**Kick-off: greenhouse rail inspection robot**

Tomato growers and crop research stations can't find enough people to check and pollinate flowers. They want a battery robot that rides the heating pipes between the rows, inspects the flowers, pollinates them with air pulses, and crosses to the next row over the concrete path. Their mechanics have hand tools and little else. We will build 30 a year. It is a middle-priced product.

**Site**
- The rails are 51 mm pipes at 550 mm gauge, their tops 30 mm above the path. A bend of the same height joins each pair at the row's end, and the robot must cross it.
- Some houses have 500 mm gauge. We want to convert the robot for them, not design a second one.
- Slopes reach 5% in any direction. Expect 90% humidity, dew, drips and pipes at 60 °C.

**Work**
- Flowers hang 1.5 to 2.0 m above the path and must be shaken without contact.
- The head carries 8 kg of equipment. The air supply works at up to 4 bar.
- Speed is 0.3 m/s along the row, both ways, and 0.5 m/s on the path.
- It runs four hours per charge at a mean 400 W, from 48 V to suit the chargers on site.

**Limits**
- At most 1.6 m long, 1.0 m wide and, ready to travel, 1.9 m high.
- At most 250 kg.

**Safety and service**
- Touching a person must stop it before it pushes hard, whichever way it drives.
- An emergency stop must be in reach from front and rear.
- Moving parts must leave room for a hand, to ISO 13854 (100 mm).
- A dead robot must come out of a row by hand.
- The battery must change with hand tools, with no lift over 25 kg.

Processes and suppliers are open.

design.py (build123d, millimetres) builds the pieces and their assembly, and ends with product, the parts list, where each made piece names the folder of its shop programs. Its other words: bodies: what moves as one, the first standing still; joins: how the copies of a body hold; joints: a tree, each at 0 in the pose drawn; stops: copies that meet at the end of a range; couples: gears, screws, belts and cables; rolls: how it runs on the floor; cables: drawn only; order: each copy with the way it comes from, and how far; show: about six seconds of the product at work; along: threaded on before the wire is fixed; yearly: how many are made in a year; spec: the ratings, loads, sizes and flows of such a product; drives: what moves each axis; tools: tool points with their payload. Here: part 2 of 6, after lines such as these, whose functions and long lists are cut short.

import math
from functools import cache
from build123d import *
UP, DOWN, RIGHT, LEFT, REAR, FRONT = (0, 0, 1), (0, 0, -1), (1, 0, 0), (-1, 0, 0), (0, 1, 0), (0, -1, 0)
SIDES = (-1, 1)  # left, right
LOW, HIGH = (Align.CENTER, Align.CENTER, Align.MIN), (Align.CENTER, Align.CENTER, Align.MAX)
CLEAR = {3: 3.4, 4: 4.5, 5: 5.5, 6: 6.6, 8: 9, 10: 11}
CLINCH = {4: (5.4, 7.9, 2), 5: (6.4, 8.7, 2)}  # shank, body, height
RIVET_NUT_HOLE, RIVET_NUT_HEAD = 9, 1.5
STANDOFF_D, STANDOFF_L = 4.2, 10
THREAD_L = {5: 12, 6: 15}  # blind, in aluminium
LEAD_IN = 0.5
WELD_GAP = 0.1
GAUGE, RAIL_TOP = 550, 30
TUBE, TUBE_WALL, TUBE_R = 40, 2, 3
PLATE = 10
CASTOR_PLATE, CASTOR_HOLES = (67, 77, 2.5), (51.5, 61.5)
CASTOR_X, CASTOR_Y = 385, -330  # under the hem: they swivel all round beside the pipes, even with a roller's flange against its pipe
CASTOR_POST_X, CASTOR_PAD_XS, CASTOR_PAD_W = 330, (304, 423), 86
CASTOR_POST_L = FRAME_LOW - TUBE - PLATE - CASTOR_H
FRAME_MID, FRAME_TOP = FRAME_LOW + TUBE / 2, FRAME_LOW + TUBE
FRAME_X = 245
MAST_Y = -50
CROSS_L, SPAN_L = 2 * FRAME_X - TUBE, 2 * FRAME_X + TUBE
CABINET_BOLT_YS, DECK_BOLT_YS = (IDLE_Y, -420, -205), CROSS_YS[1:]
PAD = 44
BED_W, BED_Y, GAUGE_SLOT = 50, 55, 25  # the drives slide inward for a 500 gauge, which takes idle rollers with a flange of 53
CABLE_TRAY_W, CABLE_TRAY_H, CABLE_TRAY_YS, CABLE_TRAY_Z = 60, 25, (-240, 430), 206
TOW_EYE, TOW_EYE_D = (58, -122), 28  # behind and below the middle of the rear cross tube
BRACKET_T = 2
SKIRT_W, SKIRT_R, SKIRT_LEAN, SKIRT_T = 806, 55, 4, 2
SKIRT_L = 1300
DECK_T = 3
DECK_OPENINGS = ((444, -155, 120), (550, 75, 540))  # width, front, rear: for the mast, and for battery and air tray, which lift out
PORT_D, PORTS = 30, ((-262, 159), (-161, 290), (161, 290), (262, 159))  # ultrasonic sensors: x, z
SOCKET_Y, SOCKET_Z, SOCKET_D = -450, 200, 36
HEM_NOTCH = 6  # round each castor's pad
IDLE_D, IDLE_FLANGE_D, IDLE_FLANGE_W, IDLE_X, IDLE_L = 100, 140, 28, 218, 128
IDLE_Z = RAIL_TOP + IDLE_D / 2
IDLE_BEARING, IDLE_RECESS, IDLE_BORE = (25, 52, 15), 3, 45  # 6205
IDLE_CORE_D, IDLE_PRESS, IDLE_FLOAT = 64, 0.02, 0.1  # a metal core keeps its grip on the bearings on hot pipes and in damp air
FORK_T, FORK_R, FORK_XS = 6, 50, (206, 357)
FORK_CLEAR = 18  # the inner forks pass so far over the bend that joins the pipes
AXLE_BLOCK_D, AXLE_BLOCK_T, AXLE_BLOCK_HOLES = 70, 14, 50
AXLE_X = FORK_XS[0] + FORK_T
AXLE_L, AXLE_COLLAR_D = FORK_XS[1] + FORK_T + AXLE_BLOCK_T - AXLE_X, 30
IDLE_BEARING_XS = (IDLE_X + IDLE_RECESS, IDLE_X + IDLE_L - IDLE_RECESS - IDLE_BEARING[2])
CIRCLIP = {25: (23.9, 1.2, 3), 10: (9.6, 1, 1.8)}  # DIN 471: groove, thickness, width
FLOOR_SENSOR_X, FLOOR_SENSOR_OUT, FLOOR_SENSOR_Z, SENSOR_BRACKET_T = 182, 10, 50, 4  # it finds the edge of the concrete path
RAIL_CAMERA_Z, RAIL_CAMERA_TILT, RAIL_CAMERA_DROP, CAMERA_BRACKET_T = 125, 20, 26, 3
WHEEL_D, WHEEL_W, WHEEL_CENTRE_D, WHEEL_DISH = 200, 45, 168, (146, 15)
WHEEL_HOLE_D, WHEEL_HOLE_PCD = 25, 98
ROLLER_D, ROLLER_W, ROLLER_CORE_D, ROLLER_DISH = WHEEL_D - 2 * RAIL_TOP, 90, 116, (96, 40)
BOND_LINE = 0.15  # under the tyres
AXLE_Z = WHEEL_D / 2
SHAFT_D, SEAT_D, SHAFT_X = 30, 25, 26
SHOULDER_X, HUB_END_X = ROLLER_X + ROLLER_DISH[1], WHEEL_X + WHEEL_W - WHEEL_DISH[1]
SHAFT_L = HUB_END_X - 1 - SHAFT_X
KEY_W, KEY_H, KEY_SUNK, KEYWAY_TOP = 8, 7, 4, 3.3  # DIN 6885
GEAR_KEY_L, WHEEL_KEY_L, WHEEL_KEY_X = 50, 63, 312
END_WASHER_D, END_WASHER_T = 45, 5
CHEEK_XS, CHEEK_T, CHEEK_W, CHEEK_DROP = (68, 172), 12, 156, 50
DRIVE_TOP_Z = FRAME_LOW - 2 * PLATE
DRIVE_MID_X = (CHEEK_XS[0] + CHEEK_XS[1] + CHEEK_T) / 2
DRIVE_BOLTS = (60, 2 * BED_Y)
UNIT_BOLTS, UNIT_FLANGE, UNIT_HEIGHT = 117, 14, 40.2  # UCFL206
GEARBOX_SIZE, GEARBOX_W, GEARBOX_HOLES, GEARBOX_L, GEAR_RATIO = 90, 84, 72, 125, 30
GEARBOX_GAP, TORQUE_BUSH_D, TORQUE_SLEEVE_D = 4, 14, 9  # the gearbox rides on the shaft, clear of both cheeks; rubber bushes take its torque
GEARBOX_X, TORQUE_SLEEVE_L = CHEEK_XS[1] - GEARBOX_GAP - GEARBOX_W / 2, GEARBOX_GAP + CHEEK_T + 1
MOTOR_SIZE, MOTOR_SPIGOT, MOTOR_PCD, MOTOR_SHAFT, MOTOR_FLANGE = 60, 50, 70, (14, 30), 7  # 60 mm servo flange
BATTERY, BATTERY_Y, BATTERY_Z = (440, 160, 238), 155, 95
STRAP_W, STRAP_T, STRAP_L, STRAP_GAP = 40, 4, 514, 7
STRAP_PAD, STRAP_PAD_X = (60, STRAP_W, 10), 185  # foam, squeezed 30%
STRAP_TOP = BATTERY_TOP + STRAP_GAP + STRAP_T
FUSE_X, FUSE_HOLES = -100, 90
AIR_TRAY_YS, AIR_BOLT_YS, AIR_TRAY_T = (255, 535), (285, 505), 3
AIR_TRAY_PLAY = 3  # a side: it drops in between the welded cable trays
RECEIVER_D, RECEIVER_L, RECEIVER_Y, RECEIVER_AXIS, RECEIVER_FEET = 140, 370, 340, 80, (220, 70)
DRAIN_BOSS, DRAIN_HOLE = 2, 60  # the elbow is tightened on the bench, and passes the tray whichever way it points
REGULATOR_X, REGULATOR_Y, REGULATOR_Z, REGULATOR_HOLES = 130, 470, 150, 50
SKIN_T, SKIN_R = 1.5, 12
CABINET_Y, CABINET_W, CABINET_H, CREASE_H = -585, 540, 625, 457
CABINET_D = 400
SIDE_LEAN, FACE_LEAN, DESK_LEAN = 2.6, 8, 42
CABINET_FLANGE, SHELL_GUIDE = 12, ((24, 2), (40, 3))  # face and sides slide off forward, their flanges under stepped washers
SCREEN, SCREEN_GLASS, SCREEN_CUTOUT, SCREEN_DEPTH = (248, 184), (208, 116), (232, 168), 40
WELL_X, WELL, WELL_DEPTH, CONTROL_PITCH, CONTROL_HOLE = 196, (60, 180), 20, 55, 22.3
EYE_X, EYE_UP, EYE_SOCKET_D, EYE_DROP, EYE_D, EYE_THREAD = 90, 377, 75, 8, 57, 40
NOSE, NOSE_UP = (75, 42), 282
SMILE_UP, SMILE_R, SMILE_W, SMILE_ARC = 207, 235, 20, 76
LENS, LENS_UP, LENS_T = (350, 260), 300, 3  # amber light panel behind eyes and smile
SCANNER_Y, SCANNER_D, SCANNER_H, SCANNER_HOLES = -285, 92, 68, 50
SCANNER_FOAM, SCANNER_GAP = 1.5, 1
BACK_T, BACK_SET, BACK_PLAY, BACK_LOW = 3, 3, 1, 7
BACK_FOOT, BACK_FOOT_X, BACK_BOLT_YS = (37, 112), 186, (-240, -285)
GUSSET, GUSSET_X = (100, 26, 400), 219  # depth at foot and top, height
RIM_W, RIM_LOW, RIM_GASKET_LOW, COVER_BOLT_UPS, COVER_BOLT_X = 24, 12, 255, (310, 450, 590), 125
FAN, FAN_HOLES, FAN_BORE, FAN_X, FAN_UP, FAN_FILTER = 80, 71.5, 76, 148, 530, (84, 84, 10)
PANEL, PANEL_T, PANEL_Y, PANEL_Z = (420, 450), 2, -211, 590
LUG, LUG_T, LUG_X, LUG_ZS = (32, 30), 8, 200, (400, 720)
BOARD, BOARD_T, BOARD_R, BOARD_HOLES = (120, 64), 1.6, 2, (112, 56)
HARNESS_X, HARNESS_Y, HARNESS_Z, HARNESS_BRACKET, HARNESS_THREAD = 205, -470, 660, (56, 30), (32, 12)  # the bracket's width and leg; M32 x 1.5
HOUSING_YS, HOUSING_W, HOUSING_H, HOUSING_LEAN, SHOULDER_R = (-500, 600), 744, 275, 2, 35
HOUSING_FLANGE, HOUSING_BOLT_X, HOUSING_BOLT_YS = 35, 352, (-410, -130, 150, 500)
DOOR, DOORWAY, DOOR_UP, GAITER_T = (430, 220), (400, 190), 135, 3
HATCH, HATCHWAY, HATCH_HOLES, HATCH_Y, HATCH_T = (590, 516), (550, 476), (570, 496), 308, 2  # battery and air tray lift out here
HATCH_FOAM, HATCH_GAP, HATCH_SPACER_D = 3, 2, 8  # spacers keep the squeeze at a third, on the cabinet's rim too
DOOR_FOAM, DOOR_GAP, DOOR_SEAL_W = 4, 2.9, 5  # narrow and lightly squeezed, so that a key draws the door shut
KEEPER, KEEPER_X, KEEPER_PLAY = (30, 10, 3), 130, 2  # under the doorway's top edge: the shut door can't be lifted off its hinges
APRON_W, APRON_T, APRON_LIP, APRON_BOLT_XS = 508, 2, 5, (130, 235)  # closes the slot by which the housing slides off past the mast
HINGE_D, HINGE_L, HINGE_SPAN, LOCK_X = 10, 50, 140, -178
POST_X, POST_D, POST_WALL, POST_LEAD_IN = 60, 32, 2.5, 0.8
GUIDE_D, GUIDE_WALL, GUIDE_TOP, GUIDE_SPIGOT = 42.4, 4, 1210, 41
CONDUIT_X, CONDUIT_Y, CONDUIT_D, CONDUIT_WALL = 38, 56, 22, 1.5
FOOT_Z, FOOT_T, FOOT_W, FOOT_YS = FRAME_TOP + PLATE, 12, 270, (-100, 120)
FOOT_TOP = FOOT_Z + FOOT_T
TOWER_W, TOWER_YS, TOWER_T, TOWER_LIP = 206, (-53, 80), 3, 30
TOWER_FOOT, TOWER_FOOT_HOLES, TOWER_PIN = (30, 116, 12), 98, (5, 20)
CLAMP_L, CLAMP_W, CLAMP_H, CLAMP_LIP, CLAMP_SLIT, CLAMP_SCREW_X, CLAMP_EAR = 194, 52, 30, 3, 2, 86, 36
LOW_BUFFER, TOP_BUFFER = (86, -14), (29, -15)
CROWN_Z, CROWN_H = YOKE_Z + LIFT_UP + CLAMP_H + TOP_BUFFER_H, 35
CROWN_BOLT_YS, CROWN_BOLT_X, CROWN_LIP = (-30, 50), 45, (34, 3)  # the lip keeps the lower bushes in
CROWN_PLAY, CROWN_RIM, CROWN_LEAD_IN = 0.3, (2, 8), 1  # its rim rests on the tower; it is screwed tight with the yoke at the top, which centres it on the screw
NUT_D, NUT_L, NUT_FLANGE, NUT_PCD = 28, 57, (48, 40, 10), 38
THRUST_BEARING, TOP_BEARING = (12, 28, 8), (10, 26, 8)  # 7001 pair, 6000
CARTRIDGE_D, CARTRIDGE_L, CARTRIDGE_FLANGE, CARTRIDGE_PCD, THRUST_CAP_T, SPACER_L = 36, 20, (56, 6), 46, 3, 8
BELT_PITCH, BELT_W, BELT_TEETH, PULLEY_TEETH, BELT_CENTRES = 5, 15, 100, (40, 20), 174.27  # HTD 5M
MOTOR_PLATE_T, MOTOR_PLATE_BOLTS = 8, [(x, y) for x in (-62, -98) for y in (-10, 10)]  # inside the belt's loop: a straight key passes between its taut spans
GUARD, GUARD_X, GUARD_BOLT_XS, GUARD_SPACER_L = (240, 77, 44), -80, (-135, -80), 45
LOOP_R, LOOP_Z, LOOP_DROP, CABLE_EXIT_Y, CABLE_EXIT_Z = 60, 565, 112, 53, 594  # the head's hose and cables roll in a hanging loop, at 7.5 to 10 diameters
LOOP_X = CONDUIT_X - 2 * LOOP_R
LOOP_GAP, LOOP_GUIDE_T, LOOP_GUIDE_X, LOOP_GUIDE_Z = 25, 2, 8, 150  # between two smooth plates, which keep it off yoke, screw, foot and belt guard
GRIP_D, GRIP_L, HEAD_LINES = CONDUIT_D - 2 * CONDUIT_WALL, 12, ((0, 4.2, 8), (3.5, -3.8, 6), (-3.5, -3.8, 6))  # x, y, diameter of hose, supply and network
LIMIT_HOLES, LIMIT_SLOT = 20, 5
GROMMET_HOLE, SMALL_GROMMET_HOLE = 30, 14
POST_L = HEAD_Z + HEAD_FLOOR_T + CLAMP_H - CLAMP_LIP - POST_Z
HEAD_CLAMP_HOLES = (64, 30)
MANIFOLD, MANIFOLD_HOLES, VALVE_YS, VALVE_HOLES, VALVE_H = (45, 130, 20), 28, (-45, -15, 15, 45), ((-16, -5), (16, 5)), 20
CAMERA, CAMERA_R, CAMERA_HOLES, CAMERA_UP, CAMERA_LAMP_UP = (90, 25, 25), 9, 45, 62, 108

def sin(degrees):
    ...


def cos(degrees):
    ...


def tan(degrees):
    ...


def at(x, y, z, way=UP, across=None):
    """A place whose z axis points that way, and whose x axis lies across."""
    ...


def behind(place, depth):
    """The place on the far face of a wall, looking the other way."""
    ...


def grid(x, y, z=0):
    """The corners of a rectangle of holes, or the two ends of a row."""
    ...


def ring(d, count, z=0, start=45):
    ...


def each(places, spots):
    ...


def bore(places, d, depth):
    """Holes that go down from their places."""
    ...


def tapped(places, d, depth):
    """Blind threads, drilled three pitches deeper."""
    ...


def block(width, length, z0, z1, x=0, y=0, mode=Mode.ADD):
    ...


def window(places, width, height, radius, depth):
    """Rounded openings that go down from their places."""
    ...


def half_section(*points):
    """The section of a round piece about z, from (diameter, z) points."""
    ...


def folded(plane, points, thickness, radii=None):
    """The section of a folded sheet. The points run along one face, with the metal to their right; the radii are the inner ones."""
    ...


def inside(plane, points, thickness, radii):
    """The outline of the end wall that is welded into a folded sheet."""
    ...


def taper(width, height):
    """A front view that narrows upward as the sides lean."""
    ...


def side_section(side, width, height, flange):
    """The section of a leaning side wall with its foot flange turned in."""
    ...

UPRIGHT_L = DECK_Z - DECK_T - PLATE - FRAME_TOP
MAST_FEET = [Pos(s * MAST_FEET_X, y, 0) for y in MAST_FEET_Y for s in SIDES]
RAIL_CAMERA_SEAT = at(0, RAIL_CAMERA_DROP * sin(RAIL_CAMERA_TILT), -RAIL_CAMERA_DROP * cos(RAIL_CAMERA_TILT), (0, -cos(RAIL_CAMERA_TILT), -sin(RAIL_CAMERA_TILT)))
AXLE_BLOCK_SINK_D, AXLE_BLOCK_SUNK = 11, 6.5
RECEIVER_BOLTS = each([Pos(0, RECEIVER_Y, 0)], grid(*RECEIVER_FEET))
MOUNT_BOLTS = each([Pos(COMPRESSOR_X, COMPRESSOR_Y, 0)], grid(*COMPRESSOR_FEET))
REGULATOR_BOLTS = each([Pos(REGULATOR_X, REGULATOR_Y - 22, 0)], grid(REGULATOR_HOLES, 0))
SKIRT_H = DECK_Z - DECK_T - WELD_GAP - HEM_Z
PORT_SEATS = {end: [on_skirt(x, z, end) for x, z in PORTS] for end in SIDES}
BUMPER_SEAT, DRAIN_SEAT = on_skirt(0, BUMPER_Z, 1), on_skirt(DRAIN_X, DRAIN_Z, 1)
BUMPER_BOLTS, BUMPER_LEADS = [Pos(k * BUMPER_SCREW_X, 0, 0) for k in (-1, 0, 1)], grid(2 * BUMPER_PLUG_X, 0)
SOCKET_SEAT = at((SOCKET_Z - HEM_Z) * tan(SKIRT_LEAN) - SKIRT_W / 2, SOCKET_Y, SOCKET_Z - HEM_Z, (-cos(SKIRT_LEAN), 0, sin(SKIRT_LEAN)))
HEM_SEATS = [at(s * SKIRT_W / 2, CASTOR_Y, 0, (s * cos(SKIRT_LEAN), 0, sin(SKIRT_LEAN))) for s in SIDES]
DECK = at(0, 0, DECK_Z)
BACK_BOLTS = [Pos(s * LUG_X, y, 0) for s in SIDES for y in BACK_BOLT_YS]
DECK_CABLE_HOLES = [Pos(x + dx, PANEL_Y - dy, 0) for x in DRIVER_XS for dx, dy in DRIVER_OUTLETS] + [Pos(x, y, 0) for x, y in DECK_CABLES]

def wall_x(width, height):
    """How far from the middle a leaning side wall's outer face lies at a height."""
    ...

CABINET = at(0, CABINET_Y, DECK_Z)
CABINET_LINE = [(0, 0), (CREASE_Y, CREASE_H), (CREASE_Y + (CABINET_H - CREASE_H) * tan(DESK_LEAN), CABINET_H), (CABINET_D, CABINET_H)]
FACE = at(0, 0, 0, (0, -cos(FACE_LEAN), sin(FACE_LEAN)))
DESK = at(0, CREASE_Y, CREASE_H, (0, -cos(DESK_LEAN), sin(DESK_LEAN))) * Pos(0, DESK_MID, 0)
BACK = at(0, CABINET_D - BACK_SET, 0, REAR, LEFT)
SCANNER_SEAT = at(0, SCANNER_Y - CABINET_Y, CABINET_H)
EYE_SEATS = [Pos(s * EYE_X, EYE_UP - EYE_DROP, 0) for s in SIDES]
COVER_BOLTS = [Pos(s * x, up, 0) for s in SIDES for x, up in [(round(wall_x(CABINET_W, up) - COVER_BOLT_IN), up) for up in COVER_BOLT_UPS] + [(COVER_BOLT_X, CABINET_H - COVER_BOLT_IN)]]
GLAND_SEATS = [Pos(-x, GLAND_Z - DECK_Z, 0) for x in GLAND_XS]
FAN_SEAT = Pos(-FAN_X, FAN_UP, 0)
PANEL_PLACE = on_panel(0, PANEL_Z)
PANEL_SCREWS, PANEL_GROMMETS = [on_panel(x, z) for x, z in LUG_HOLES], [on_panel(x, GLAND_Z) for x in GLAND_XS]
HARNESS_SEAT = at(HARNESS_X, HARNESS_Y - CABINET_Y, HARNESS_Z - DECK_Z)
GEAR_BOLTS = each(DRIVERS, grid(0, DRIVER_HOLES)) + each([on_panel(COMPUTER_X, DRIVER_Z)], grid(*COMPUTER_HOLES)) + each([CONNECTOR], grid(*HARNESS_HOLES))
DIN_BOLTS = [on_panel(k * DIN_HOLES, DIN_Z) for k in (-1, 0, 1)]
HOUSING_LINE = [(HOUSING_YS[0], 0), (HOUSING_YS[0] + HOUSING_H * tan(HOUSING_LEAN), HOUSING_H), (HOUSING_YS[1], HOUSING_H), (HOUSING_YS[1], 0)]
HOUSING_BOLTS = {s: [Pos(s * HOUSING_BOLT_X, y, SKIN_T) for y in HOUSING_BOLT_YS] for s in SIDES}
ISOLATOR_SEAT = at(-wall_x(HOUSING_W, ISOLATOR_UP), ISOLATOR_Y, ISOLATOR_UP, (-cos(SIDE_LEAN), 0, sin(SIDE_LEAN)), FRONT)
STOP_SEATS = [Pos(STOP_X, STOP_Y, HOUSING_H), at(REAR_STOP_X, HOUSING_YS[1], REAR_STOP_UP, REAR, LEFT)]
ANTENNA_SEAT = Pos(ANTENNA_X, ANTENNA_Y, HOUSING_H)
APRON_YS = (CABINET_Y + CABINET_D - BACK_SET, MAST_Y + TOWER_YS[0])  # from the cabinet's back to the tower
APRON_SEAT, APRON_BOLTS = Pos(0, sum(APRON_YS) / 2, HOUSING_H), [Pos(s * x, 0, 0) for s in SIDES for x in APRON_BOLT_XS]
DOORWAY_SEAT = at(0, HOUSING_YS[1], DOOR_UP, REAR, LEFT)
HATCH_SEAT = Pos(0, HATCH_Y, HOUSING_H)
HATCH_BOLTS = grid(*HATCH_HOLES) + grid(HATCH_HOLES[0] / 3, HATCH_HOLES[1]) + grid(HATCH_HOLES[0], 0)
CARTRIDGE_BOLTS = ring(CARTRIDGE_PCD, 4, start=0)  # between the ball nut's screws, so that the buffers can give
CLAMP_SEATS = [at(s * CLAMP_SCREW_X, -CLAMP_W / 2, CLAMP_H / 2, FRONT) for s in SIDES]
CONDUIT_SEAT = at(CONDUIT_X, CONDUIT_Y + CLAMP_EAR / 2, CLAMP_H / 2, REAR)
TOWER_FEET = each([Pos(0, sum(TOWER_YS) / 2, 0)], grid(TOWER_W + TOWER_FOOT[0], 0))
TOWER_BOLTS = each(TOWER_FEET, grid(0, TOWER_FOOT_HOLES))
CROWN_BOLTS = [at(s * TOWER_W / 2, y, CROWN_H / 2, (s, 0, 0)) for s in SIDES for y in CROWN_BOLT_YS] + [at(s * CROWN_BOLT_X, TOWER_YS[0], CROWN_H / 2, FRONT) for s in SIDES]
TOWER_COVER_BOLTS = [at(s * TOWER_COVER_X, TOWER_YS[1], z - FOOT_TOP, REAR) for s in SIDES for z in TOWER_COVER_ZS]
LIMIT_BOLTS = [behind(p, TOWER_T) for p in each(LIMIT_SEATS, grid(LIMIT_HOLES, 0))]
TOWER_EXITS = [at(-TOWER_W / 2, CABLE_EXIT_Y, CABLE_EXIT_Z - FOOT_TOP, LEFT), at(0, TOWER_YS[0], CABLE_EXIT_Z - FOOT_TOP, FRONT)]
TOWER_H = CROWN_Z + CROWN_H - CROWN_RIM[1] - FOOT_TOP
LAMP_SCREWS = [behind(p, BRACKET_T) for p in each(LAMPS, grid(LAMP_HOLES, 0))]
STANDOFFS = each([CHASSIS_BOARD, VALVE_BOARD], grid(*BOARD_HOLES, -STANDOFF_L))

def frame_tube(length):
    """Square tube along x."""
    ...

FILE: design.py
CROSS_VENT = at(100, 0, -TUBE / 2, DOWN)


def make_cross_tube():
    with BuildPart() as tube:
        add(frame_tube(CROSS_L))
        bore([CROSS_VENT], 7, TUBE_WALL)  # vent and drain
    return tube.part


def make_upright():
    return frame_tube(UPRIGHT_L)


def make_frame_pad():
    with BuildPart() as pad:
        with BuildSketch():
            RectangleRounded(PAD, PAD, 5)
            Circle(8 / 2, mode=Mode.SUBTRACT)  # M8
        extrude(amount=PLATE)
    return pad.part


def make_castor_post():
    return frame_tube(CASTOR_POST_L)


def make_castor_pad():
    """An outrigger under its post, about the castor's axis."""
    inner, outer = CASTOR_PAD_XS
    with BuildPart() as pad:
        with BuildSketch():
            with Locations(((inner + outer) / 2 - CASTOR_X, 0)):
                RectangleRounded(outer - inner, CASTOR_PAD_W, 12)
            with GridLocations(*CASTOR_HOLES, 2, 2):
                Circle(8 / 2, mode=Mode.SUBTRACT)  # M8
            with Locations((CASTOR_POST_X - CASTOR_X, 0)):
                Circle(TUBE / 4, mode=Mode.SUBTRACT)  # vents and drains the post
        extrude(amount=PLATE)
    return pad.part


def make_drive_bed():
    with BuildPart() as bed:
        with BuildSketch():
            RectangleRounded(SPAN_L, BED_W, 5)
            with Locations(*[(s * (DRIVE_MID_X + k * DRIVE_BOLTS[0] / 2 - GAUGE_SLOT / 2), 0) for s in SIDES for k in SIDES]):
                SlotCenterToCenter(GAUGE_SLOT, CLEAR[10], mode=Mode.SUBTRACT)
        extrude(amount=PLATE)
    return bed.part


def make_tow_lug():
    """It wraps two faces of the rear cross tube, and hangs below the hem."""
    (y, z), reach, lap = TOW_EYE, TOW_EYE_D, TUBE / 2 - 4
    with BuildPart() as lug:
        with BuildSketch() as outline:
            Polygon((-lap, lap), (-lap, -TUBE), (y - reach, z + reach), (y - reach, z - reach), (y + reach, z - reach), (y + reach, z + reach), (TUBE, lap), align=None)
            fillet(outline.vertices().group_by(Axis.Y)[0], reach - 4)
            RectangleRounded(TUBE + 2 * WELD_GAP, TUBE + 2 * WELD_GAP, TUBE_R, mode=Mode.SUBTRACT)
            with Locations(TOW_EYE):
                Circle(TOW_EYE_D / 2, mode=Mode.SUBTRACT)
        extrude(amount=PLATE / 2, both=True)
    return lug.part


def fork_outline(drop=None):
    """A plate that hangs on the front beam, about the idle axle; it may end flat, so far below the axle."""
    beam = FRAME_MID - IDLE_Z
    with BuildSketch() as outline:
        Circle(FORK_R)
        if drop:
            with Locations((0, -drop)):
                Rectangle(2 * FORK_R, FORK_R, align=(Align.CENTER, Align.MAX), mode=Mode.SUBTRACT)
            fillet(outline.vertices().group_by(Axis.Y)[0], 8)
        Polygon((-FORK_R, 0), (FORK_R, 0), (TUBE / 2 + 12, beam + TUBE / 2 + 12), (-TUBE / 2 - 12, beam + TUBE / 2 + 12), align=None)
        fillet(outline.vertices().group_by(Axis.Y)[-1], 8)
        with Locations((0, beam)):
            RectangleRounded(TUBE + 2 * WELD_GAP, TUBE + 2 * WELD_GAP, TUBE_R, mode=Mode.SUBTRACT)
    return outline.sketch


def make_inner_fork():
    with BuildPart() as fork:
        extrude(fork_outline(IDLE_Z - RAIL_TOP - FORK_CLEAR), amount=FORK_T)
        bore([Pos(0, 0, FORK_T)], CLEAR[10], FORK_T)
    return fork.part


def make_outer_fork():
    with BuildPart() as fork:
        extrude(fork_outline(), amount=FORK_T)
        with BuildSketch():  # the axle drops out downward
            SlotCenterPoint((0, -FORK_R / 2), (0, 0), IDLE_BEARING[0] + 0.6)
        extrude(amount=FORK_T, mode=Mode.SUBTRACT)
        bore(grid(AXLE_BLOCK_HOLES, 0, FORK_T), 6, FORK_T)  # M6
    return fork.part


def make_floor_sensor_bracket():
    leg = FLOOR_SENSOR_OUT + TUBE / 2 + SENSOR_BRACKET_T
    with BuildPart() as bracket:
        extrude(folded(Plane.YZ, [(leg, FRAME_TOP - 8 - FLOOR_SENSOR_Z), (leg, 0), (-23, 0)], SENSOR_BRACKET_T), amount=22, both=True)
        bore([Pos(0, 0, SENSOR_BRACKET_T)], PORT_D + 0.5, SENSOR_BRACKET_T)
    return bracket.part


def make_rail_camera_bracket():
    leg = RAIL_CAMERA_DROP + 14
    with BuildPart() as bracket:
        extrude(folded(Plane.YZ, [(leg * sin(RAIL_CAMERA_TILT), -leg * cos(RAIL_CAMERA_TILT)), (0, 0), (0, FRAME_TOP - 8 - RAIL_CAMERA_Z)], CAMERA_BRACKET_T), amount=35, both=True)
        bore(each([RAIL_CAMERA_SEAT], grid(CAMERA_HOLES, 0)), CLEAR[3], CAMERA_BRACKET_T)
    return bracket.part


def make_cable_tray():
    half = CABLE_TRAY_W / 2
    with BuildPart() as tray:
        extrude(folded(Plane.XZ, [(half, CABLE_TRAY_H), (half, 0), (-half, 0), (-half, CABLE_TRAY_H)], SKIN_T), amount=(CABLE_TRAY_YS[1] - CABLE_TRAY_YS[0]) / 2, both=True)
        with BuildSketch():  # slots for cable ties, which also drain it
            with GridLocations(26, 120, 2, 6):
                SlotOverall(14, 5, rotation=90)
        extrude(amount=SKIN_T, mode=Mode.SUBTRACT)
    return tray.part


def make_battery_tray():
    half, lip, wall, corner = CROSS_L / 2, BATTERY[1] / 2 + 1 + BRACKET_T, FRAME_TOP - 6 - BATTERY_Z, 2 * BRACKET_T + 1
    with BuildPart() as tray:
        extrude(folded(Plane.XZ, [(half, wall), (half, -BRACKET_T), (-half, -BRACKET_T), (-half, wall)], BRACKET_T), amount=lip - corner, both=True)
        extrude(folded(Plane.YZ, [(lip, 25), (lip, -BRACKET_T), (-lip, -BRACKET_T), (-lip, 25)], BRACKET_T), amount=half - corner, both=True)
        bore(grid(340, 90), 12, BRACKET_T)  # drains
    return tray.part


def make_battery_strap():
    leg, foot, top = CROSS_L / 2, STRAP_L / 2, STRAP_TOP - FRAME_TOP - RIVET_NUT_HEAD
    with BuildPart() as strap:
        extrude(folded(Plane.XZ, [(-foot, STRAP_T), (-leg, STRAP_T), (-leg, top), (leg, top), (leg, STRAP_T), (foot, STRAP_T)], STRAP_T), amount=STRAP_W / 2, both=True)
        bore(grid(2 * FRAME_X, 0, STRAP_T), CLEAR[6], STRAP_T)
        bore(each([Pos(FUSE_X, 0, top)], grid(FUSE_HOLES, 0)), 4, STRAP_T)  # M4
    return strap.part


def make_battery_pad():
    with BuildPart() as pad:
        with BuildSketch():
            RectangleRounded(*STRAP_PAD[:2], 3)
        extrude(amount=STRAP_PAD[2])
    return pad.part


def make_air_tray():
    front, rear = AIR_TRAY_YS
    with BuildPart() as tray:
        extrude(folded(Plane.YZ, [(rear, 17), (rear, -AIR_TRAY_T), (front, -AIR_TRAY_T), (front, 17)], AIR_TRAY_T), amount=SPAN_L / 2 - AIR_TRAY_PLAY, both=True)
        bore([Pos(s * FRAME_X, y, 0) for s in SIDES for y in AIR_BOLT_YS] + RECEIVER_BOLTS + MOUNT_BOLTS, CLEAR[6], AIR_TRAY_T)
        bore(REGULATOR_BOLTS, CLEAR[4], AIR_TRAY_T)
        bore([Pos(0, RECEIVER_Y, 0)], DRAIN_HOLE, AIR_TRAY_T)
    return tray.part


def make_regulator_bracket():
    with BuildPart() as bracket:
        extrude(folded(Plane.YZ, [(0, REGULATOR_Z + 15), (0, 0), (-36, 0)], BRACKET_T), amount=REGULATOR_HOLES / 2 + 15, both=True)
        bore(each([at(0, 0, REGULATOR_Z, REAR)], grid(REGULATOR_HOLES, 0)), CLEAR[4], BRACKET_T)
        bore([Pos(-REGULATOR_X, -REGULATOR_Y, BRACKET_T) * p for p in REGULATOR_BOLTS], CLINCH[4][0], BRACKET_T)
    return bracket.part


# Idle rollers

def make_idle_roller():
    """Tread and flange, bonded on the core."""
    seat, tread = IDLE_CORE_D + BOND_LINE, IDLE_L - IDLE_FLANGE_W
    with BuildPart() as roller:
        revolve(half_section(
            (seat + 2, 0), (IDLE_D - 4, 0), (IDLE_D, 2), (IDLE_D, tread - 2), (IDLE_D + 4, tread), (IDLE_FLANGE_D - 8, tread + 2), (IDLE_FLANGE_D, tread + 6),
            (IDLE_FLANGE_D, IDLE_L - 3), (IDLE_FLANGE_D - 6, IDLE_L), (seat + 2, IDLE_L), (seat, IDLE_L - 1), (seat, 1)), Axis.Z)
    return roller.part


def make_idle_core():
    seat, deep, d = IDLE_BEARING[1] - IDLE_PRESS, IDLE_RECESS + IDLE_BEARING[2] + IDLE_FLOAT, IDLE_CORE_D
    with BuildPart() as core:
        revolve(half_section((seat + 2, 0), (d - 2, 0), (d, 1), (d, IDLE_L - 1), (d - 2, IDLE_L), (seat + 2, IDLE_L), (seat, IDLE_L - 1), (seat, IDLE_L - deep),
                             (IDLE_BORE, IDLE_L - deep), (IDLE_BORE, deep), (seat, deep), (seat, 1)), Axis.Z)
    return core.part


AXLE_SHOULDERS = (IDLE_BEARING_XS[0] + IDLE_BEARING[2] - AXLE_X, IDLE_BEARING_XS[1] - AXLE_X)
AXLE_GROOVE_W = CIRCLIP[25][1] + 0.1
AXLE_GROOVES = (AXLE_SHOULDERS[0] - IDLE_BEARING[2] - AXLE_GROOVE_W, AXLE_SHOULDERS[1] + IDLE_BEARING[2])
END_THREAD_L = 24


def make_idle_axle():
    d, (first, second) = IDLE_BEARING[0], AXLE_SHOULDERS
    with BuildPart() as shaft:
        revolve(half_section((0, 0), (d - 2, 0), (d, 1), (d, first), (AXLE_COLLAR_D, first), (AXLE_COLLAR_D, second), (d, second), (d, AXLE_L - 1), (d - 2, AXLE_L), (0, AXLE_L)), Axis.Z)
        with BuildSketch(*[Plane.XY.offset(z) for z in AXLE_GROOVES]):  # DIN 471
            Circle(d)
            Circle(CIRCLIP[d][0] / 2, mode=Mode.SUBTRACT)
        extrude(amount=AXLE_GROOVE_W, mode=Mode.SUBTRACT)
        tapped([at(0, 0, 0, DOWN)], 10, END_THREAD_L)
    return shaft.part


def make_axle_block():
    d = IDLE_BEARING[0] + 0.1
    with BuildPart() as cap:
        revolve(half_section((d + 1, 0), (AXLE_BLOCK_D - 1, 0), (AXLE_BLOCK_D, 0.5), (AXLE_BLOCK_D, AXLE_BLOCK_T - 2), (AXLE_BLOCK_D - 4, AXLE_BLOCK_T),
                             (d + 1, AXLE_BLOCK_T), (d, AXLE_BLOCK_T - 0.5), (d, 0.5)), Axis.Z)
        with Locations(*grid(AXLE_BLOCK_HOLES, 0, AXLE_BLOCK_T)):
            CounterBoreHole(CLEAR[6] / 2, AXLE_BLOCK_SINK_D / 2, AXLE_BLOCK_SUNK)
    return cap.part


# Drive units

def make_drive_top():
    with BuildPart() as top:
        with BuildSketch():
            RectangleRounded(CHEEK_XS[1] - CHEEK_XS[0] + CHEEK_T + 16, CHEEK_W + 8, 8)
            SlotOverall(70, 56, rotation=90, mode=Mode.SUBTRACT)
            with GridLocations(*DRIVE_BOLTS, 2, 2):
                Circle(10 / 2, mode=Mode.SUBTRACT)  # M10
        extrude(amount=PLATE)
    return top.part


def cheek():
    """A side of the drive bracket, about the shaft, for a UCFL206 unit."""
    half, rise = CHEEK_W / 2, DRIVE_TOP_Z - AXLE_Z
    with BuildPart() as plate:
        with BuildSketch() as outline:
            Polygon((-half, -20), (-half + 30, -CHEEK_DROP), (half - 30, -CHEEK_DROP), (half, -20), (half, rise), (-half, rise), align=None)
            fillet([v for v in outline.vertices() if v.Y < 0], 12)
            Circle(SHAFT_D / 2 + 8, mode=Mode.SUBTRACT)
        extrude(amount=CHEEK_T)
        bore(grid(UNIT_BOLTS, 0, CHEEK_T), 12, CHEEK_T)  # M12
    return plate.part


def make_inner_cheek():
    return cheek()


def make_outer_cheek():
    with BuildPart() as plate:
        add(cheek())
        bore(grid(GEARBOX_HOLES, GEARBOX_HOLES, CHEEK_T), TORQUE_BUSH_D, CHEEK_T)
    return plate.part


SHAFT_KEYS = ((SHAFT_D, GEARBOX_X - SHAFT_X, GEAR_KEY_L), (SEAT_D, WHEEL_KEY_X - SHAFT_X, WHEEL_KEY_L))  # diameter, middle, length


def make_drive_shaft():
    shoulder, d, seat = SHOULDER_X - SHAFT_X, SHAFT_D - 0.02, SEAT_D - 0.02
    with BuildPart() as shaft:
        revolve(half_section((0, 0), (d - 2, 0), (d, 1), (d, shoulder - 0.5), (d - 1, shoulder), (seat, shoulder), (seat, SHAFT_L - 1), (seat - 2, SHAFT_L), (0, SHAFT_L)), Axis.Z)
        for size, middle, length in SHAFT_KEYS:  # DIN 6885 A
            with BuildSketch(Plane(at(size / 2 - KEY_SUNK, 0, middle, RIGHT, UP))):
                SlotOverall(length, KEY_W)
            extrude(amount=KEY_H, mode=Mode.SUBTRACT)
        tapped([Pos(0, 0, SHAFT_L)], 10, END_THREAD_L)
    return shaft.part


def keyed_hub(d, width, dish):
    """A wheel body with a keyed bore, dished from its upper face."""
    dish_d, floor = dish[0], width - dish[1]
    with BuildPart() as hub:
        revolve(half_section((SEAT_D + 1, 0), (d - 2, 0), (d, 1), (d, width - 1), (d - 2, width), (dish_d + 2, width), (dish_d, width - 1), (dish_d, floor + 3),
                             (dish_d - 6, floor), (SEAT_D + 1, floor), (SEAT_D, floor - 0.5), (SEAT_D, 0.5)), Axis.Z)
        reach = SEAT_D / 2 + KEYWAY_TOP
        block(reach, KEY_W, 0, floor, x=reach / 2, mode=Mode.SUBTRACT)
    return hub.part


def make_roller_core():
    return keyed_hub(ROLLER_CORE_D, ROLLER_W, ROLLER_DISH)


def make_wheel_centre():
    with BuildPart() as centre:
        add(keyed_hub(WHEEL_CENTRE_D, WHEEL_W, WHEEL_DISH))
        bore(ring(WHEEL_HOLE_PCD, 6, WHEEL_W, 30), WHEEL_HOLE_D, WHEEL_W)
    return centre.part


def tyre(d, hub_d, width):
    seat = hub_d + BOND_LINE
    with BuildPart() as band:
        revolve(half_section((seat + 2, 0), (d - 6, 0), (d, 3), (d, width - 3), (d - 6, width), (seat + 2, width), (seat, width - 1), (seat, 1)), Axis.Z)
    return band.part


def make_roller_tyre():
    return tyre(ROLLER_D, ROLLER_CORE_D, ROLLER_W - 2)


def make_floor_tyre():  # its inner side is the flange on the rail
    return tyre(WHEEL_D, WHEEL_CENTRE_D, WHEEL_W)


def make_end_washer():
    with BuildPart() as washer:
        Cylinder(END_WASHER_D / 2, END_WASHER_T, align=LOW)
        Hole(CLEAR[10] / 2)
    return washer.part


# Skirt and deck

def skirt_body(inset):
    narrower = 2 * inset / cos(SKIRT_LEAN)
    with BuildPart() as body:
        for plane, size, mode in ((Plane.XZ, SKIRT_W, Mode.ADD), (Plane.YZ, SKIRT_L, Mode.INTERSECT)):
            with BuildSketch(plane):
                Trapezoid(size - narrower, SKIRT_H, 90 - SKIRT_LEAN, align=(Align.CENTER, Align.MIN))
            extrude(amount=SKIRT_L, both=True, mode=mode)
        fillet(body.edges().filter_by_position(Axis.Z, 1, SKIRT_H - 1), SKIRT_R - inset)
    return body.part


def skirt_half(end):
    """One strip, rolled round two corners."""
    with BuildPart() as half:
        add(skirt_body(0))
        add(skirt_body(SKIRT_T), mode=Mode.SUBTRACT)
        block(2 * SKIRT_W, SKIRT_L, 0, SKIRT_H, y=end * (SKIRT_L + WELD_GAP) / 2, mode=Mode.INTERSECT)
        bore(PORT_SEATS[end], PORT_D + 0.5, SKIRT_T + 1)
    return half.part


def make_front_skirt():
    with BuildPart() as skirt:
        add(skirt_half(-1))
        bore([SOCKET_SEAT], SOCKET_D + 0.5, SKIRT_T + 1)
        window(HEM_SEATS, CASTOR_PAD_W + 2 * HEM_NOTCH, 2 * HEM_NOTCH, 3, SKIRT_T + 1)
    return skirt.part


def make_rear_skirt():
    with BuildPart() as skirt:
        add(skirt_half(1))
        bore(each([BUMPER_SEAT], BUMPER_BOLTS), CLEAR[5], SKIRT_T + 1)
        bore([*each([BUMPER_SEAT], BUMPER_LEADS), DRAIN_SEAT], 13.5, SKIRT_T + 1)
    return skirt.part


def make_deck():
    narrower = 2 * (SKIRT_H * tan(SKIRT_LEAN) + 0.5)
    with BuildPart() as deck:
        with BuildSketch():
            RectangleRounded(SKIRT_W - narrower, SKIRT_L - narrower, SKIRT_R)
            for width, front, rear in DECK_OPENINGS:
                with Locations((0, (front + rear) / 2)):
                    RectangleRounded(width, rear - front, 12, mode=Mode.SUBTRACT)
        extrude(amount=-DECK_T)
        bore([Pos(s * FRAME_X, y, 0) for s in SIDES for y in CABINET_BOLT_YS + DECK_BOLT_YS], CLEAR[8], DECK_T)
        bore([Pos(s * HOUSING_BOLT_X, y, 0) for s in SIDES for y in HOUSING_BOLT_YS], CLEAR[5], DECK_T)
        bore(BACK_BOLTS, CLINCH[5][0], DECK_T)
        bore(DECK_CABLE_HOLES, GROMMET_HOLE, DECK_T)  # the leads pass with their plugs on
    return deck.part


def make_shell_guide():
    (neck_d, neck), (d, rim) = SHELL_GUIDE
    top = neck + rim
    with BuildPart() as guide:
        revolve(half_section((CLEAR[8], 0), (neck_d, 0), (neck_d, neck), (d - 3, neck), (d, neck + 1.5), (d, top), (CLEAR[8], top)), Axis.Z)
    return guide.part


# Cabinet

def make_cabinet_face():
    """Face, desk and roof in one strip."""
    with BuildPart() as face:
        extrude(folded(Plane.YZ, [(SKIN_T * tan(FACE_LEAN) / 4, SKIN_T / 4), *CABINET_LINE[1:]], SKIN_T, [SKIN_R] * 2), amount=CABINET_W / 2, both=True)
        extrude(taper(CABINET_W, CABINET_H + 5), amount=2 * CABINET_D, both=True, mode=Mode.INTERSECT)
        with BuildSketch(Plane(FACE)):
            with Locations(*[(s * EYE_X, EYE_UP) for s in SIDES]):
                Circle(EYE_SOCKET_D / 2)
            with Locations((0, NOSE_UP)):
                RectangleRounded(NOSE[0] + 0.6, NOSE[1] + 0.6, 1)
            with BuildLine(mode=Mode.PRIVATE) as smile:
                CenterArc((0, SMILE_UP + SMILE_R), SMILE_R, 270 - SMILE_ARC / 2, SMILE_ARC)
            SlotArc(smile.edge(), SMILE_W)
        extrude(amount=-SKIN_T, mode=Mode.SUBTRACT)
        with BuildSketch(Plane(DESK)):
            RectangleRounded(*SCREEN_CUTOUT, 2)
            with GridLocations(2 * WELL_X, 0, 2, 1):
                SlotOverall(WELL[1], WELL[0], rotation=90)
        extrude(amount=-SKIN_T, mode=Mode.SUBTRACT)
        bore(each([SCANNER_SEAT], grid(SCANNER_HOLES, SCANNER_HOLES)), CLEAR[4], SKIN_T)
        bore([SCANNER_SEAT], 24, SKIN_T)  # the scanner's plug
    return face.part


def cabinet_side(side):
    with BuildPart() as wall:
        extrude(side_section(side, CABINET_W, CABINET_H, CABINET_FLANGE), amount=-CABINET_D)
        extrude(inside(Plane.YZ, [*CABINET_LINE[:3], (CABINET_D, CABINET_H), (CABINET_D, 0)], SKIN_T, [SKIN_R] * 2), amount=CABINET_W, both=True, mode=Mode.INTERSECT)
    return wall.part


def make_left_cabinet_side():
    return cabinet_side(-1)


def make_right_cabinet_side():
    return cabinet_side(1)


def cabinet_outline(inset, low):
    """The cabinet seen from behind, inset from its walls and its roof."""
    with BuildSketch() as outline:
        with Locations((0, low)):
            Trapezoid(2 * (wall_x(CABINET_W, low) - inset), CABINET_H - inset - low, 90 - SIDE_LEAN, align=(Align.CENTER, Align.MIN))
    return outline.sketch


def portal(inset, width, low):
    """A band along both walls and the roof."""
    with BuildSketch() as band:
        add(cabinet_outline(inset, low))
        add(cabinet_outline(inset + width, 0), mode=Mode.SUBTRACT)
        fillet(band.vertices().group_by(Axis.Y)[-2], 8)
    return band.sketch

def make_cabinet_rim():
    with BuildPart() as rim:
        extrude(portal(SKIN_T + WELD_GAP, RIM_W, RIM_LOW), amount=-SKIN_T)
        bore(COVER_BOLTS, CLINCH[4][0], SKIN_T)
    return rim.part


def make_cabinet_gasket():
    with BuildPart() as gasket:
        extrude(portal(SKIN_T + 2, RIM_W - 4, RIM_GASKET_LOW), amount=HATCH_FOAM)
        bore(each(COVER_BOLTS, [Pos(0, 0, HATCH_FOAM)]), HATCH_SPACER_D, HATCH_FOAM)
    return gasket.part


def make_cabinet_back():
    width, length = BACK_FOOT
    with BuildPart() as back:
        extrude(cabinet_outline(SKIN_T + BACK_PLAY, BACK_LOW), amount=-BACK_T)
        for x in (-BACK_FOOT_X - width, BACK_FOOT_X):  # two feet
            extrude(folded(Plane.YZ.offset(x), [(0, -length), (0, 0), (2 * BACK_LOW, 0)], BACK_T), amount=width)
        bore([(CABINET * BACK).inverse() * DECK * p * Pos(0, 0, BACK_T) for p in BACK_BOLTS], CLEAR[5], BACK_T)
        bore(COVER_BOLTS + each([FAN_SEAT], grid(FAN_HOLES, FAN_HOLES)), CLEAR[4], BACK_T)
        bore([FAN_SEAT], FAN_BORE, BACK_T)  # the fan blows filtered air in, which leaves underneath, through the housing
        bore(GLAND_SEATS, GROMMET_HOLE, BACK_T)
    return back.part


def make_back_gusset():
    foot, top, height = GUSSET
    with BuildPart() as gusset:
        with BuildSketch():
            Polygon((-foot, 0), (-2 * BACK_T, 0), (0, 2 * BACK_T), (0, height), (-top, height), (-foot, 10), align=None)
        extrude(amount=BACK_T)
    return gusset.part


def make_harness_bracket():
    """An angle that is spot welded inside the right wall."""
    (width, leg), (x, y, top) = HARNESS_BRACKET, HARNESS_SEAT.position
    wall = [(wall_x(CABINET_W, up) - SKIN_T / cos(SIDE_LEAN), up) for up in (top, top - leg)]
    with BuildPart() as bracket:
        extrude(folded(Plane.XZ.offset(-y), [(x - width / 2, top), *wall], BRACKET_T), amount=width / 2, both=True)
        bore([HARNESS_SEAT], HARNESS_THREAD[0] + 0.5, BRACKET_T)
    return bracket.part


def make_scanner_gasket():
    with BuildPart() as gasket:
        with BuildSketch():
            Circle(SCANNER_D / 2)
            Circle(24 / 2, mode=Mode.SUBTRACT)
            with GridLocations(SCANNER_HOLES, SCANNER_HOLES, 2, 2):
                Circle(CLEAR[4] / 2, mode=Mode.SUBTRACT)
        extrude(amount=SCANNER_FOAM)
    return gasket.part


def make_well_wall():
    with BuildPart() as wall:
        with BuildSketch():
            SlotOverall(WELL[1] + 2 * SKIN_T, WELL[0] + 2 * SKIN_T, rotation=90)
            SlotOverall(WELL[1], WELL[0], rotation=90, mode=Mode.SUBTRACT)
            with Locations((WELL[0] / 2, 0)):  # the welded seam
                Rectangle(4 * SKIN_T, 2 * WELD_GAP, mode=Mode.SUBTRACT)
        extrude(amount=WELL_DEPTH - SKIN_T)
    return wall.part


def make_well_floor():
    with BuildPart() as floor:
        with BuildSketch():
            SlotOverall(WELL[1] + 2 * SKIN_T, WELL[0] + 2 * SKIN_T, rotation=90)
            with GridLocations(0, CONTROL_PITCH, 1, 3):  # IEC 60947 22 mm controls
                Circle(CONTROL_HOLE / 2, mode=Mode.SUBTRACT)
        extrude(amount=-SKIN_T)
    return floor.part


def make_face_lens():
    """The warning light's amber panel: it glows through the smile and round the eyes, and carries lamps and meter."""
    with BuildPart() as lens:
        with BuildSketch():
            with Locations((0, LENS_UP)):
                RectangleRounded(*LENS, 20)
            with Locations(*EYE_SEATS):
                Circle(EYE_THREAD / 2 + 0.3, mode=Mode.SUBTRACT)
            with Locations((0, NOSE_UP)):
                RectangleRounded(NOSE[0] - 5.4, NOSE[1] - 5.4, 1.5, mode=Mode.SUBTRACT)
        extrude(amount=-LENS_T)
    return lens.part


def make_panel_lug():
    with BuildPart() as lug:
        with BuildSketch() as outline:
            with Locations((GUSSET_X - LUG_X, 0)):
                Rectangle(*LUG, align=(Align.MAX, Align.CENTER))
            fillet(outline.vertices().group_by(Axis.X)[0], 6)
            Circle(5 / 2, mode=Mode.SUBTRACT)  # M5
        extrude(amount=LUG_T / 2, both=True)
    return lug.part


def make_electronics_plate():
    own = [PANEL_PLACE.inverse()]
    with BuildPart() as plate:
        with BuildSketch():
            RectangleRounded(*PANEL, 8)
        extrude(amount=-PANEL_T)
        bore(each(own, PANEL_SCREWS), CLEAR[5], PANEL_T)
        bore(each(own, PANEL_GROMMETS), GROMMET_HOLE, PANEL_T)
        bore(each(own, GEAR_BOLTS + DIN_BOLTS), CLINCH[4][0], PANEL_T)
        bore(each(own, LAMP_SCREWS[4:]), CLEAR[3], PANEL_T)
        bore(each(own, [behind(p, 0) for p in STANDOFFS[:4]]), STANDOFF_D, PANEL_T)
    return plate.part


def board():
    with BuildPart() as laminate:
        with BuildSketch():
            RectangleRounded(*BOARD, BOARD_R)
            with GridLocations(*BOARD_HOLES, 2, 2):
                Circle(3.2 / 2, mode=Mode.SUBTRACT)
        extrude(amount=BOARD_T)
    return laminate.part


def make_chassis_board():
    return board()


def make_valve_board():
    return board()


# Rear housing

HOUSING_RADII = [SHOULDER_R, SKIN_R]
TOWER_REAR = MAST_Y + TOWER_YS[1] + SKIN_T
TOWER_SLOT, GAITER_LAP = (TOWER_W + 12, TOWER_REAR + 6), 10  # width, rear end


def make_housing_top():
    """Two cheeks beside the cabinet, the top and the rear wall in one strip."""
    with BuildPart() as top:
        extrude(folded(Plane.YZ, [(HOUSING_YS[0], WELD_GAP), *HOUSING_LINE[1:]], SKIN_T, HOUSING_RADII), amount=HOUSING_W / 2, both=True)
        extrude(taper(HOUSING_W, HOUSING_H + 5), amount=SKIRT_L, both=True, mode=Mode.INTERSECT)
        extrude(Pos(0, CABINET_Y + CABINET_D + 1, 0) * taper(CABINET_W + 2, HOUSING_H + 5), amount=CABINET_D, mode=Mode.SUBTRACT)
        window([Pos(0, TOWER_SLOT[1] - CABINET_D / 2, HOUSING_H)], TOWER_SLOT[0], CABINET_D, 4, SKIN_T)  # open to the front
        window([DOORWAY_SEAT], *DOORWAY, 10, SKIN_T)
        window([HATCH_SEAT], *HATCHWAY, 12, SKIN_T)
        bore(each([HATCH_SEAT], HATCH_BOLTS) + each([APRON_SEAT], APRON_BOLTS), CLINCH[4][0], SKIN_T)
        bore(STOP_SEATS, CONTROL_HOLE, SKIN_T)
        bore([ANTENNA_SEAT], 12.5, SKIN_T)
    return top.part


def housing_side(side):
    with BuildPart() as wall:
        extrude(side_section(side, HOUSING_W, HOUSING_H, HOUSING_FLANGE), amount=SKIRT_L / 2, both=True)
        extrude(inside(Plane.YZ, HOUSING_LINE, SKIN_T, HOUSING_RADII), amount=HOUSING_W, both=True, mode=Mode.INTERSECT)
        bore(HOUSING_BOLTS[side], CLINCH[5][0], SKIN_T)
    return wall.part


def make_left_housing_side():
    with BuildPart() as wall:
        add(housing_side(-1))
        bore([ISOLATOR_SEAT], CONTROL_HOLE, SKIN_T + 1)
    return wall.part


def make_right_housing_side():
    return housing_side(1)


def make_tower_gaiter():
    front, start = APRON_YS[1] + 1, (Align.CENTER, Align.MIN)
    with BuildPart() as gaiter:
        with BuildSketch() as outline:
            with Locations((0, front)):
                Rectangle(TOWER_SLOT[0] + 2 * GAITER_LAP, TOWER_SLOT[1] + GAITER_LAP - front, align=start)
                fillet(outline.vertices().group_by(Axis.Y)[-1], 12)
                Rectangle(TOWER_W + 1, TOWER_REAR + 0.5 - front, align=start, mode=Mode.SUBTRACT)
        extrude(amount=GAITER_T)
    return gaiter.part


def apron_strip(depth, thickness):
    with BuildPart() as strip:
        with BuildSketch():
            RectangleRounded(APRON_W, depth, 4)
            with Locations(*APRON_BOLTS):
                Circle(CLEAR[4] / 2, mode=Mode.SUBTRACT)
        extrude(amount=thickness)
    return strip.part


def make_apron():
    return apron_strip(APRON_YS[1] - APRON_YS[0] - 2 * APRON_LIP, APRON_T)


def make_apron_seal():  # its lips press on the cabinet's back and on the tower
    return apron_strip(APRON_YS[1] - APRON_YS[0] + 1, GAITER_T)


def make_service_door():
    with BuildPart() as door:
        with BuildSketch():
            RectangleRounded(*DOOR, 8)
            with GridLocations(80, 12, 3, 10):  # air outlet
                SlotOverall(68, 5, mode=Mode.SUBTRACT)
        extrude(amount=-SKIN_T)
        with BuildSketch():  # the lock's barrel has two flats
            with Locations((-LOCK_X, 0)):
                Circle(19.3 / 2)
                Rectangle(20, 16.3, mode=Mode.INTERSECT)
        extrude(amount=-SKIN_T, mode=Mode.SUBTRACT)
    return door.part


def make_door_keeper():
    with BuildPart() as keeper:
        Box(*KEEPER, align=LOW)
    return keeper.part


def make_door_gasket():
    with BuildPart() as gasket:
        with BuildSketch():
            RectangleRounded(*[size + 2 * DOOR_SEAL_W for size in DOORWAY], 10 + DOOR_SEAL_W)
            RectangleRounded(*DOORWAY, 10, mode=Mode.SUBTRACT)
        extrude(amount=DOOR_FOAM)
    return gasket.part


def make_hatch():
    with BuildPart() as hatch:
        with BuildSketch():
            RectangleRounded(*HATCH, 12)
            with Locations(*HATCH_BOLTS):
                Circle(CLEAR[4] / 2, mode=Mode.SUBTRACT)
        extrude(amount=HATCH_T)
    return hatch.part


def make_hatch_gasket():
    with BuildPart() as gasket:
        with BuildSketch():
            RectangleRounded(HATCH[0] - 2, HATCH[1] - 2, 11)
            RectangleRounded(*HATCHWAY, 12, mode=Mode.SUBTRACT)
            with Locations(*HATCH_BOLTS):  # spacers limit the squeeze
                Circle(HATCH_SPACER_D / 2, mode=Mode.SUBTRACT)
        extrude(amount=HATCH_FOAM)
    return gasket.part


# Mast

def make_mast_foot():
    front, rear = FOOT_YS
    with BuildPart() as foot:
        with BuildSketch():
            with Locations((0, (front + rear) / 2)):
                RectangleRounded(FOOT_W, rear - front, 12)
            Circle(CARTRIDGE_D / 2 + 0.15, mode=Mode.SUBTRACT)
            with Locations((LOOP_X + LOOP_R, CONDUIT_Y)):  # the cable loop dips through, between its guides
                RectangleRounded(2 * LOOP_R + 40, LOOP_GAP + 2 * LOOP_GUIDE_T + 6, 3, mode=Mode.SUBTRACT)
        extrude(amount=-FOOT_T)
        bore(MAST_FEET, CLEAR[8], FOOT_T)
        bore(TOWER_FEET, TOWER_PIN[0], FOOT_T)
        bore(CARTRIDGE_BOLTS, 4, FOOT_T)  # M4
        bore(TOWER_BOLTS + [Pos(x, y, 0) for x, y in MOTOR_PLATE_BOLTS], 6, FOOT_T)  # M6
        bore([Pos(s * LOW_BUFFER[0], LOW_BUFFER[1], 0) for s in SIDES], 6, FOOT_T)  # M6
    return foot.part


def make_thrust_cartridge():
    (flange_d, flange_t), seat, deep = CARTRIDGE_FLANGE, THRUST_BEARING[1], 2 * THRUST_BEARING[2]
    with BuildPart() as cartridge:
        revolve(half_section((seat + 1, 0), (flange_d - 1, 0), (flange_d, -0.5), (flange_d, -flange_t), (CARTRIDGE_D, -flange_t), (CARTRIDGE_D, 1 - CARTRIDGE_L),
                             (CARTRIDGE_D - 2, -CARTRIDGE_L), (seat - 4, -CARTRIDGE_L), (seat - 4, -deep), (seat, -deep), (seat, -0.5)), Axis.Z)
        bore(CARTRIDGE_BOLTS, CLEAR[4], flange_t)
    return cartridge.part


def make_thrust_cap():
    with BuildPart() as cap:
        Cylinder(CARTRIDGE_FLANGE[0] / 2 + 1, THRUST_CAP_T, align=LOW)
        Hole(THRUST_BEARING[1] / 2 - 2)
        bore(each([Pos(0, 0, THRUST_CAP_T)], CARTRIDGE_BOLTS), CLEAR[4], THRUST_CAP_T)
    return cap.part


def make_motor_plate():
    near = MOTOR_PLATE_BOLTS[0][0] + 15
    with BuildPart() as plate:
        with BuildSketch():
            with Locations(((near - BELT_CENTRES - 36) / 2, 0)):
                RectangleRounded(near + BELT_CENTRES + 36, GUARD[1] - 1, 10)
            with Locations((-BELT_CENTRES, 0)):
                Circle(MOTOR_SPIGOT / 2 + 0.15, mode=Mode.SUBTRACT)
            with Locations(*MOTOR_PLATE_BOLTS):  # slots to tighten the belt
                SlotCenterToCenter(8, CLEAR[6], mode=Mode.SUBTRACT)
        extrude(amount=-MOTOR_PLATE_T)
        bore(each([Pos(-BELT_CENTRES, 0, 0)], ring(MOTOR_PCD, 4)) + [Pos(x, 0, 0) for x in GUARD_BOLT_XS], 5, MOTOR_PLATE_T)  # M5
    return plate.part


def make_belt_guard():
    (length, width, height), corner = GUARD, 2 * SKIN_T + 1
    with BuildPart() as guard:
        for plane, across, along in ((Plane.XZ, length / 2, width / 2), (Plane.YZ, width / 2, length / 2)):
            extrude(folded(plane, [(across, height), (across, -SKIN_T), (-across, -SKIN_T), (-across, height)], SKIN_T), amount=along - corner, both=True)
        bore([Pos(x - GUARD_X, 0, 0) for x in GUARD_BOLT_XS], CLEAR[5], SKIN_T)
    return guard.part


def clamp_outline():
    """A bar across both posts, with an ear for the conduit."""
    with BuildSketch() as outline:
        RectangleRounded(CLAMP_L, CLAMP_W, 4)
        with Locations((CONDUIT_X, CONDUIT_Y / 2 + CLAMP_EAR / 4)):
            RectangleRounded(CLAMP_EAR, CONDUIT_Y + CLAMP_EAR / 2, 8)
        fillet([v for v in outline.vertices() if abs(v.Y - CLAMP_W / 2) < 0.01 and abs(v.X - CONDUIT_X) < CLAMP_EAR], 8)
    return outline.sketch


POST_SEATS = [(s * POST_X, 0, POST_D + 0.05, POST_D - 4) for s in SIDES] + [(CONDUIT_X, CONDUIT_Y, CONDUIT_D + 0.2, CONDUIT_D - 2 * CONDUIT_WALL)]  # x, y, seat, lip


def post_clamp(way):
    """Split clamps for the posts and a seat for the conduit; they come in from that way and stop on a lip."""
    mouth = CLAMP_H if way == UP else 0
    with BuildPart() as clamp:
        extrude(clamp_outline(), amount=CLAMP_H)
        for x, y, seat, lip in POST_SEATS:
            with Locations(at(x, y, mouth, way)):
                Cylinder(seat / 2, CLAMP_H - CLAMP_LIP, align=HIGH, mode=Mode.SUBTRACT)
                Cylinder(lip / 2, CLAMP_H, align=HIGH, mode=Mode.SUBTRACT)
                Cone(seat / 2, seat / 2 + LEAD_IN, LEAD_IN, align=HIGH, mode=Mode.SUBTRACT)
        for s in SIDES:
            block(CLAMP_L / 2 - POST_X, CLAMP_SLIT, 0, CLAMP_H, x=s * (CLAMP_L / 2 + POST_X) / 2, mode=Mode.SUBTRACT)
        bore(CLAMP_SEATS, CLEAR[6], CLAMP_W / 2)
        bore(CLAMP_SEATS, 6, CLAMP_W)  # M6
        bore([CONDUIT_SEAT], 5, CLAMP_EAR / 2)  # M5
    return clamp.part


def make_yoke():
    with BuildPart() as yoke:
        add(post_clamp(UP))
        with Locations(at(0, 0, 0, DOWN)):
            CounterSinkHole(NUT_D / 2 + 0.025, NUT_D / 2 + 0.025 + LEAD_IN, counter_sink_angle=90)
        tapped([behind(p, 0) for p in ring(NUT_PCD, 4)], 5, THREAD_L[5])
    return yoke.part


def make_head_clamp():
    with BuildPart() as clamp:
        add(post_clamp(DOWN))
        tapped([behind(p, 0) for p in grid(*HEAD_CLAMP_HOLES)], 6, THREAD_L[6])
        tapped(grid(MANIFOLD_HOLES, 0, CLAMP_H), 5, THREAD_L[5])
    return clamp.part


def make_post():
    with BuildPart() as post:
        Cylinder(POST_D / 2, POST_L, align=LOW)
        chamfer(post.edges().filter_by(GeomType.CIRCLE), POST_LEAD_IN)
        Hole(POST_D / 2 - POST_WALL)
    return post.part


def make_conduit():
    with BuildPart() as conduit:
        Cylinder(CONDUIT_D / 2, POST_L, align=LOW)
        Hole(CONDUIT_D / 2 - CONDUIT_WALL)
    return conduit.part


def make_tower():
    """A lipped channel."""
    half, (front, rear) = TOWER_W / 2, TOWER_YS
    with BuildPart() as tower:
        extrude(folded(Plane.XY, [(half - TOWER_LIP, rear), (half, rear), (half, front), (-half, front), (-half, rear), (TOWER_LIP - half, rear)], TOWER_T), amount=TOWER_H)
        bore(each([Pos(0, 0, CROWN_Z - FOOT_TOP)], CROWN_BOLTS), CLEAR[6], TOWER_T)
        bore(TOWER_COVER_BOLTS, CLINCH[4][0], TOWER_T)
        bore(TOWER_EXITS, GROMMET_HOLE, TOWER_T)
        with BuildSketch(*LIMIT_BOLTS):  # the limit switches are set in slots
            SlotCenterToCenter(LIMIT_SLOT, CLEAR[3])
        extrude(amount=-TOWER_T, mode=Mode.SUBTRACT)
    return tower.part


def make_tower_foot():
    with BuildPart() as bar:
        Box(*TOWER_FOOT, align=LOW)
        bore(grid(0, TOWER_FOOT_HOLES, TOWER_FOOT[2]), CLEAR[6], TOWER_FOOT[2])
        Hole(TOWER_PIN[0] / 2)
    return bar.part


def make_tower_cover():
    low, high = 10, TOWER_H - 1
    with BuildPart() as cover:
        with BuildSketch(Plane.XZ.offset(-TOWER_YS[1])):
            with Locations((0, (low + high) / 2)):
                RectangleRounded(TOWER_W - 4 * TOWER_T, high - low, 4)
        extrude(amount=-SKIN_T)
        bore(each(TOWER_COVER_BOLTS, [Pos(0, 0, SKIN_T)]), CLEAR[4], SKIN_T)
    return cover.part


LOOP_WALL_X = TOWER_T + WELD_GAP - TOWER_W / 2


def make_loop_guide():
    with BuildPart() as guide:
        with BuildSketch() as outline:
            with Locations((LOOP_WALL_X, 0)):
                Rectangle(LOOP_GUIDE_X - LOOP_WALL_X, LOOP_Z - TOWER_T - LOOP_GUIDE_Z, align=(Align.MIN, Align.MIN))
            fillet(outline.vertices().group_by(Axis.X)[-1], 10)
        extrude(amount=LOOP_GUIDE_T / 2, both=True)
    return guide.part


def make_loop_bracket():
    """A shelf across both guides, for the loop's fixed end."""
    with BuildPart() as bracket:
        block(2 * (LOOP_X - LOOP_WALL_X), LOOP_GAP + 2 * LOOP_GUIDE_T, -TOWER_T, 0, x=LOOP_X)
        bore([Pos(LOOP_X, 0, 0)], GRIP_D, TOWER_T)
    return bracket.part


CROWN_SIZE, CROWN_TOP = ([size + 2 * more for size in (TOWER_W, TOWER_YS[1] - TOWER_YS[0])] for more in (-TOWER_T - CROWN_PLAY, CROWN_RIM[0]))
CROWN_Y, CROWN_TAPS = sum(TOWER_YS) / 2, each(CROWN_BOLTS, [Pos(0, 0, -TOWER_T - CROWN_PLAY)])
GUIDE_SEATS, GUIDE_SEAT_D = grid(2 * POST_X, 0, CROWN_H), GUIDE_SPIGOT + 0.05
CROWN_BORES = [(0, 0, TOP_BEARING[1]), (CONDUIT_X, CONDUIT_Y, CONDUIT_D + 2)]
CROWN_R, NUT_ROOM = 5, (NUT_D + 6, 12)
CROWN_MOUTHS = [(s * POST_X, 0, 0, CROWN_LIP[0]) for s in SIDES] + [(CONDUIT_X, CONDUIT_Y, 0, CONDUIT_D + 2), (0, 0, NUT_ROOM[1], TOP_BEARING[1])]  # where posts, conduit and bearing enter from below
BUFFER_HOLES = [at(s * TOP_BUFFER[0], TOP_BUFFER[1], 0, DOWN) for s in SIDES]
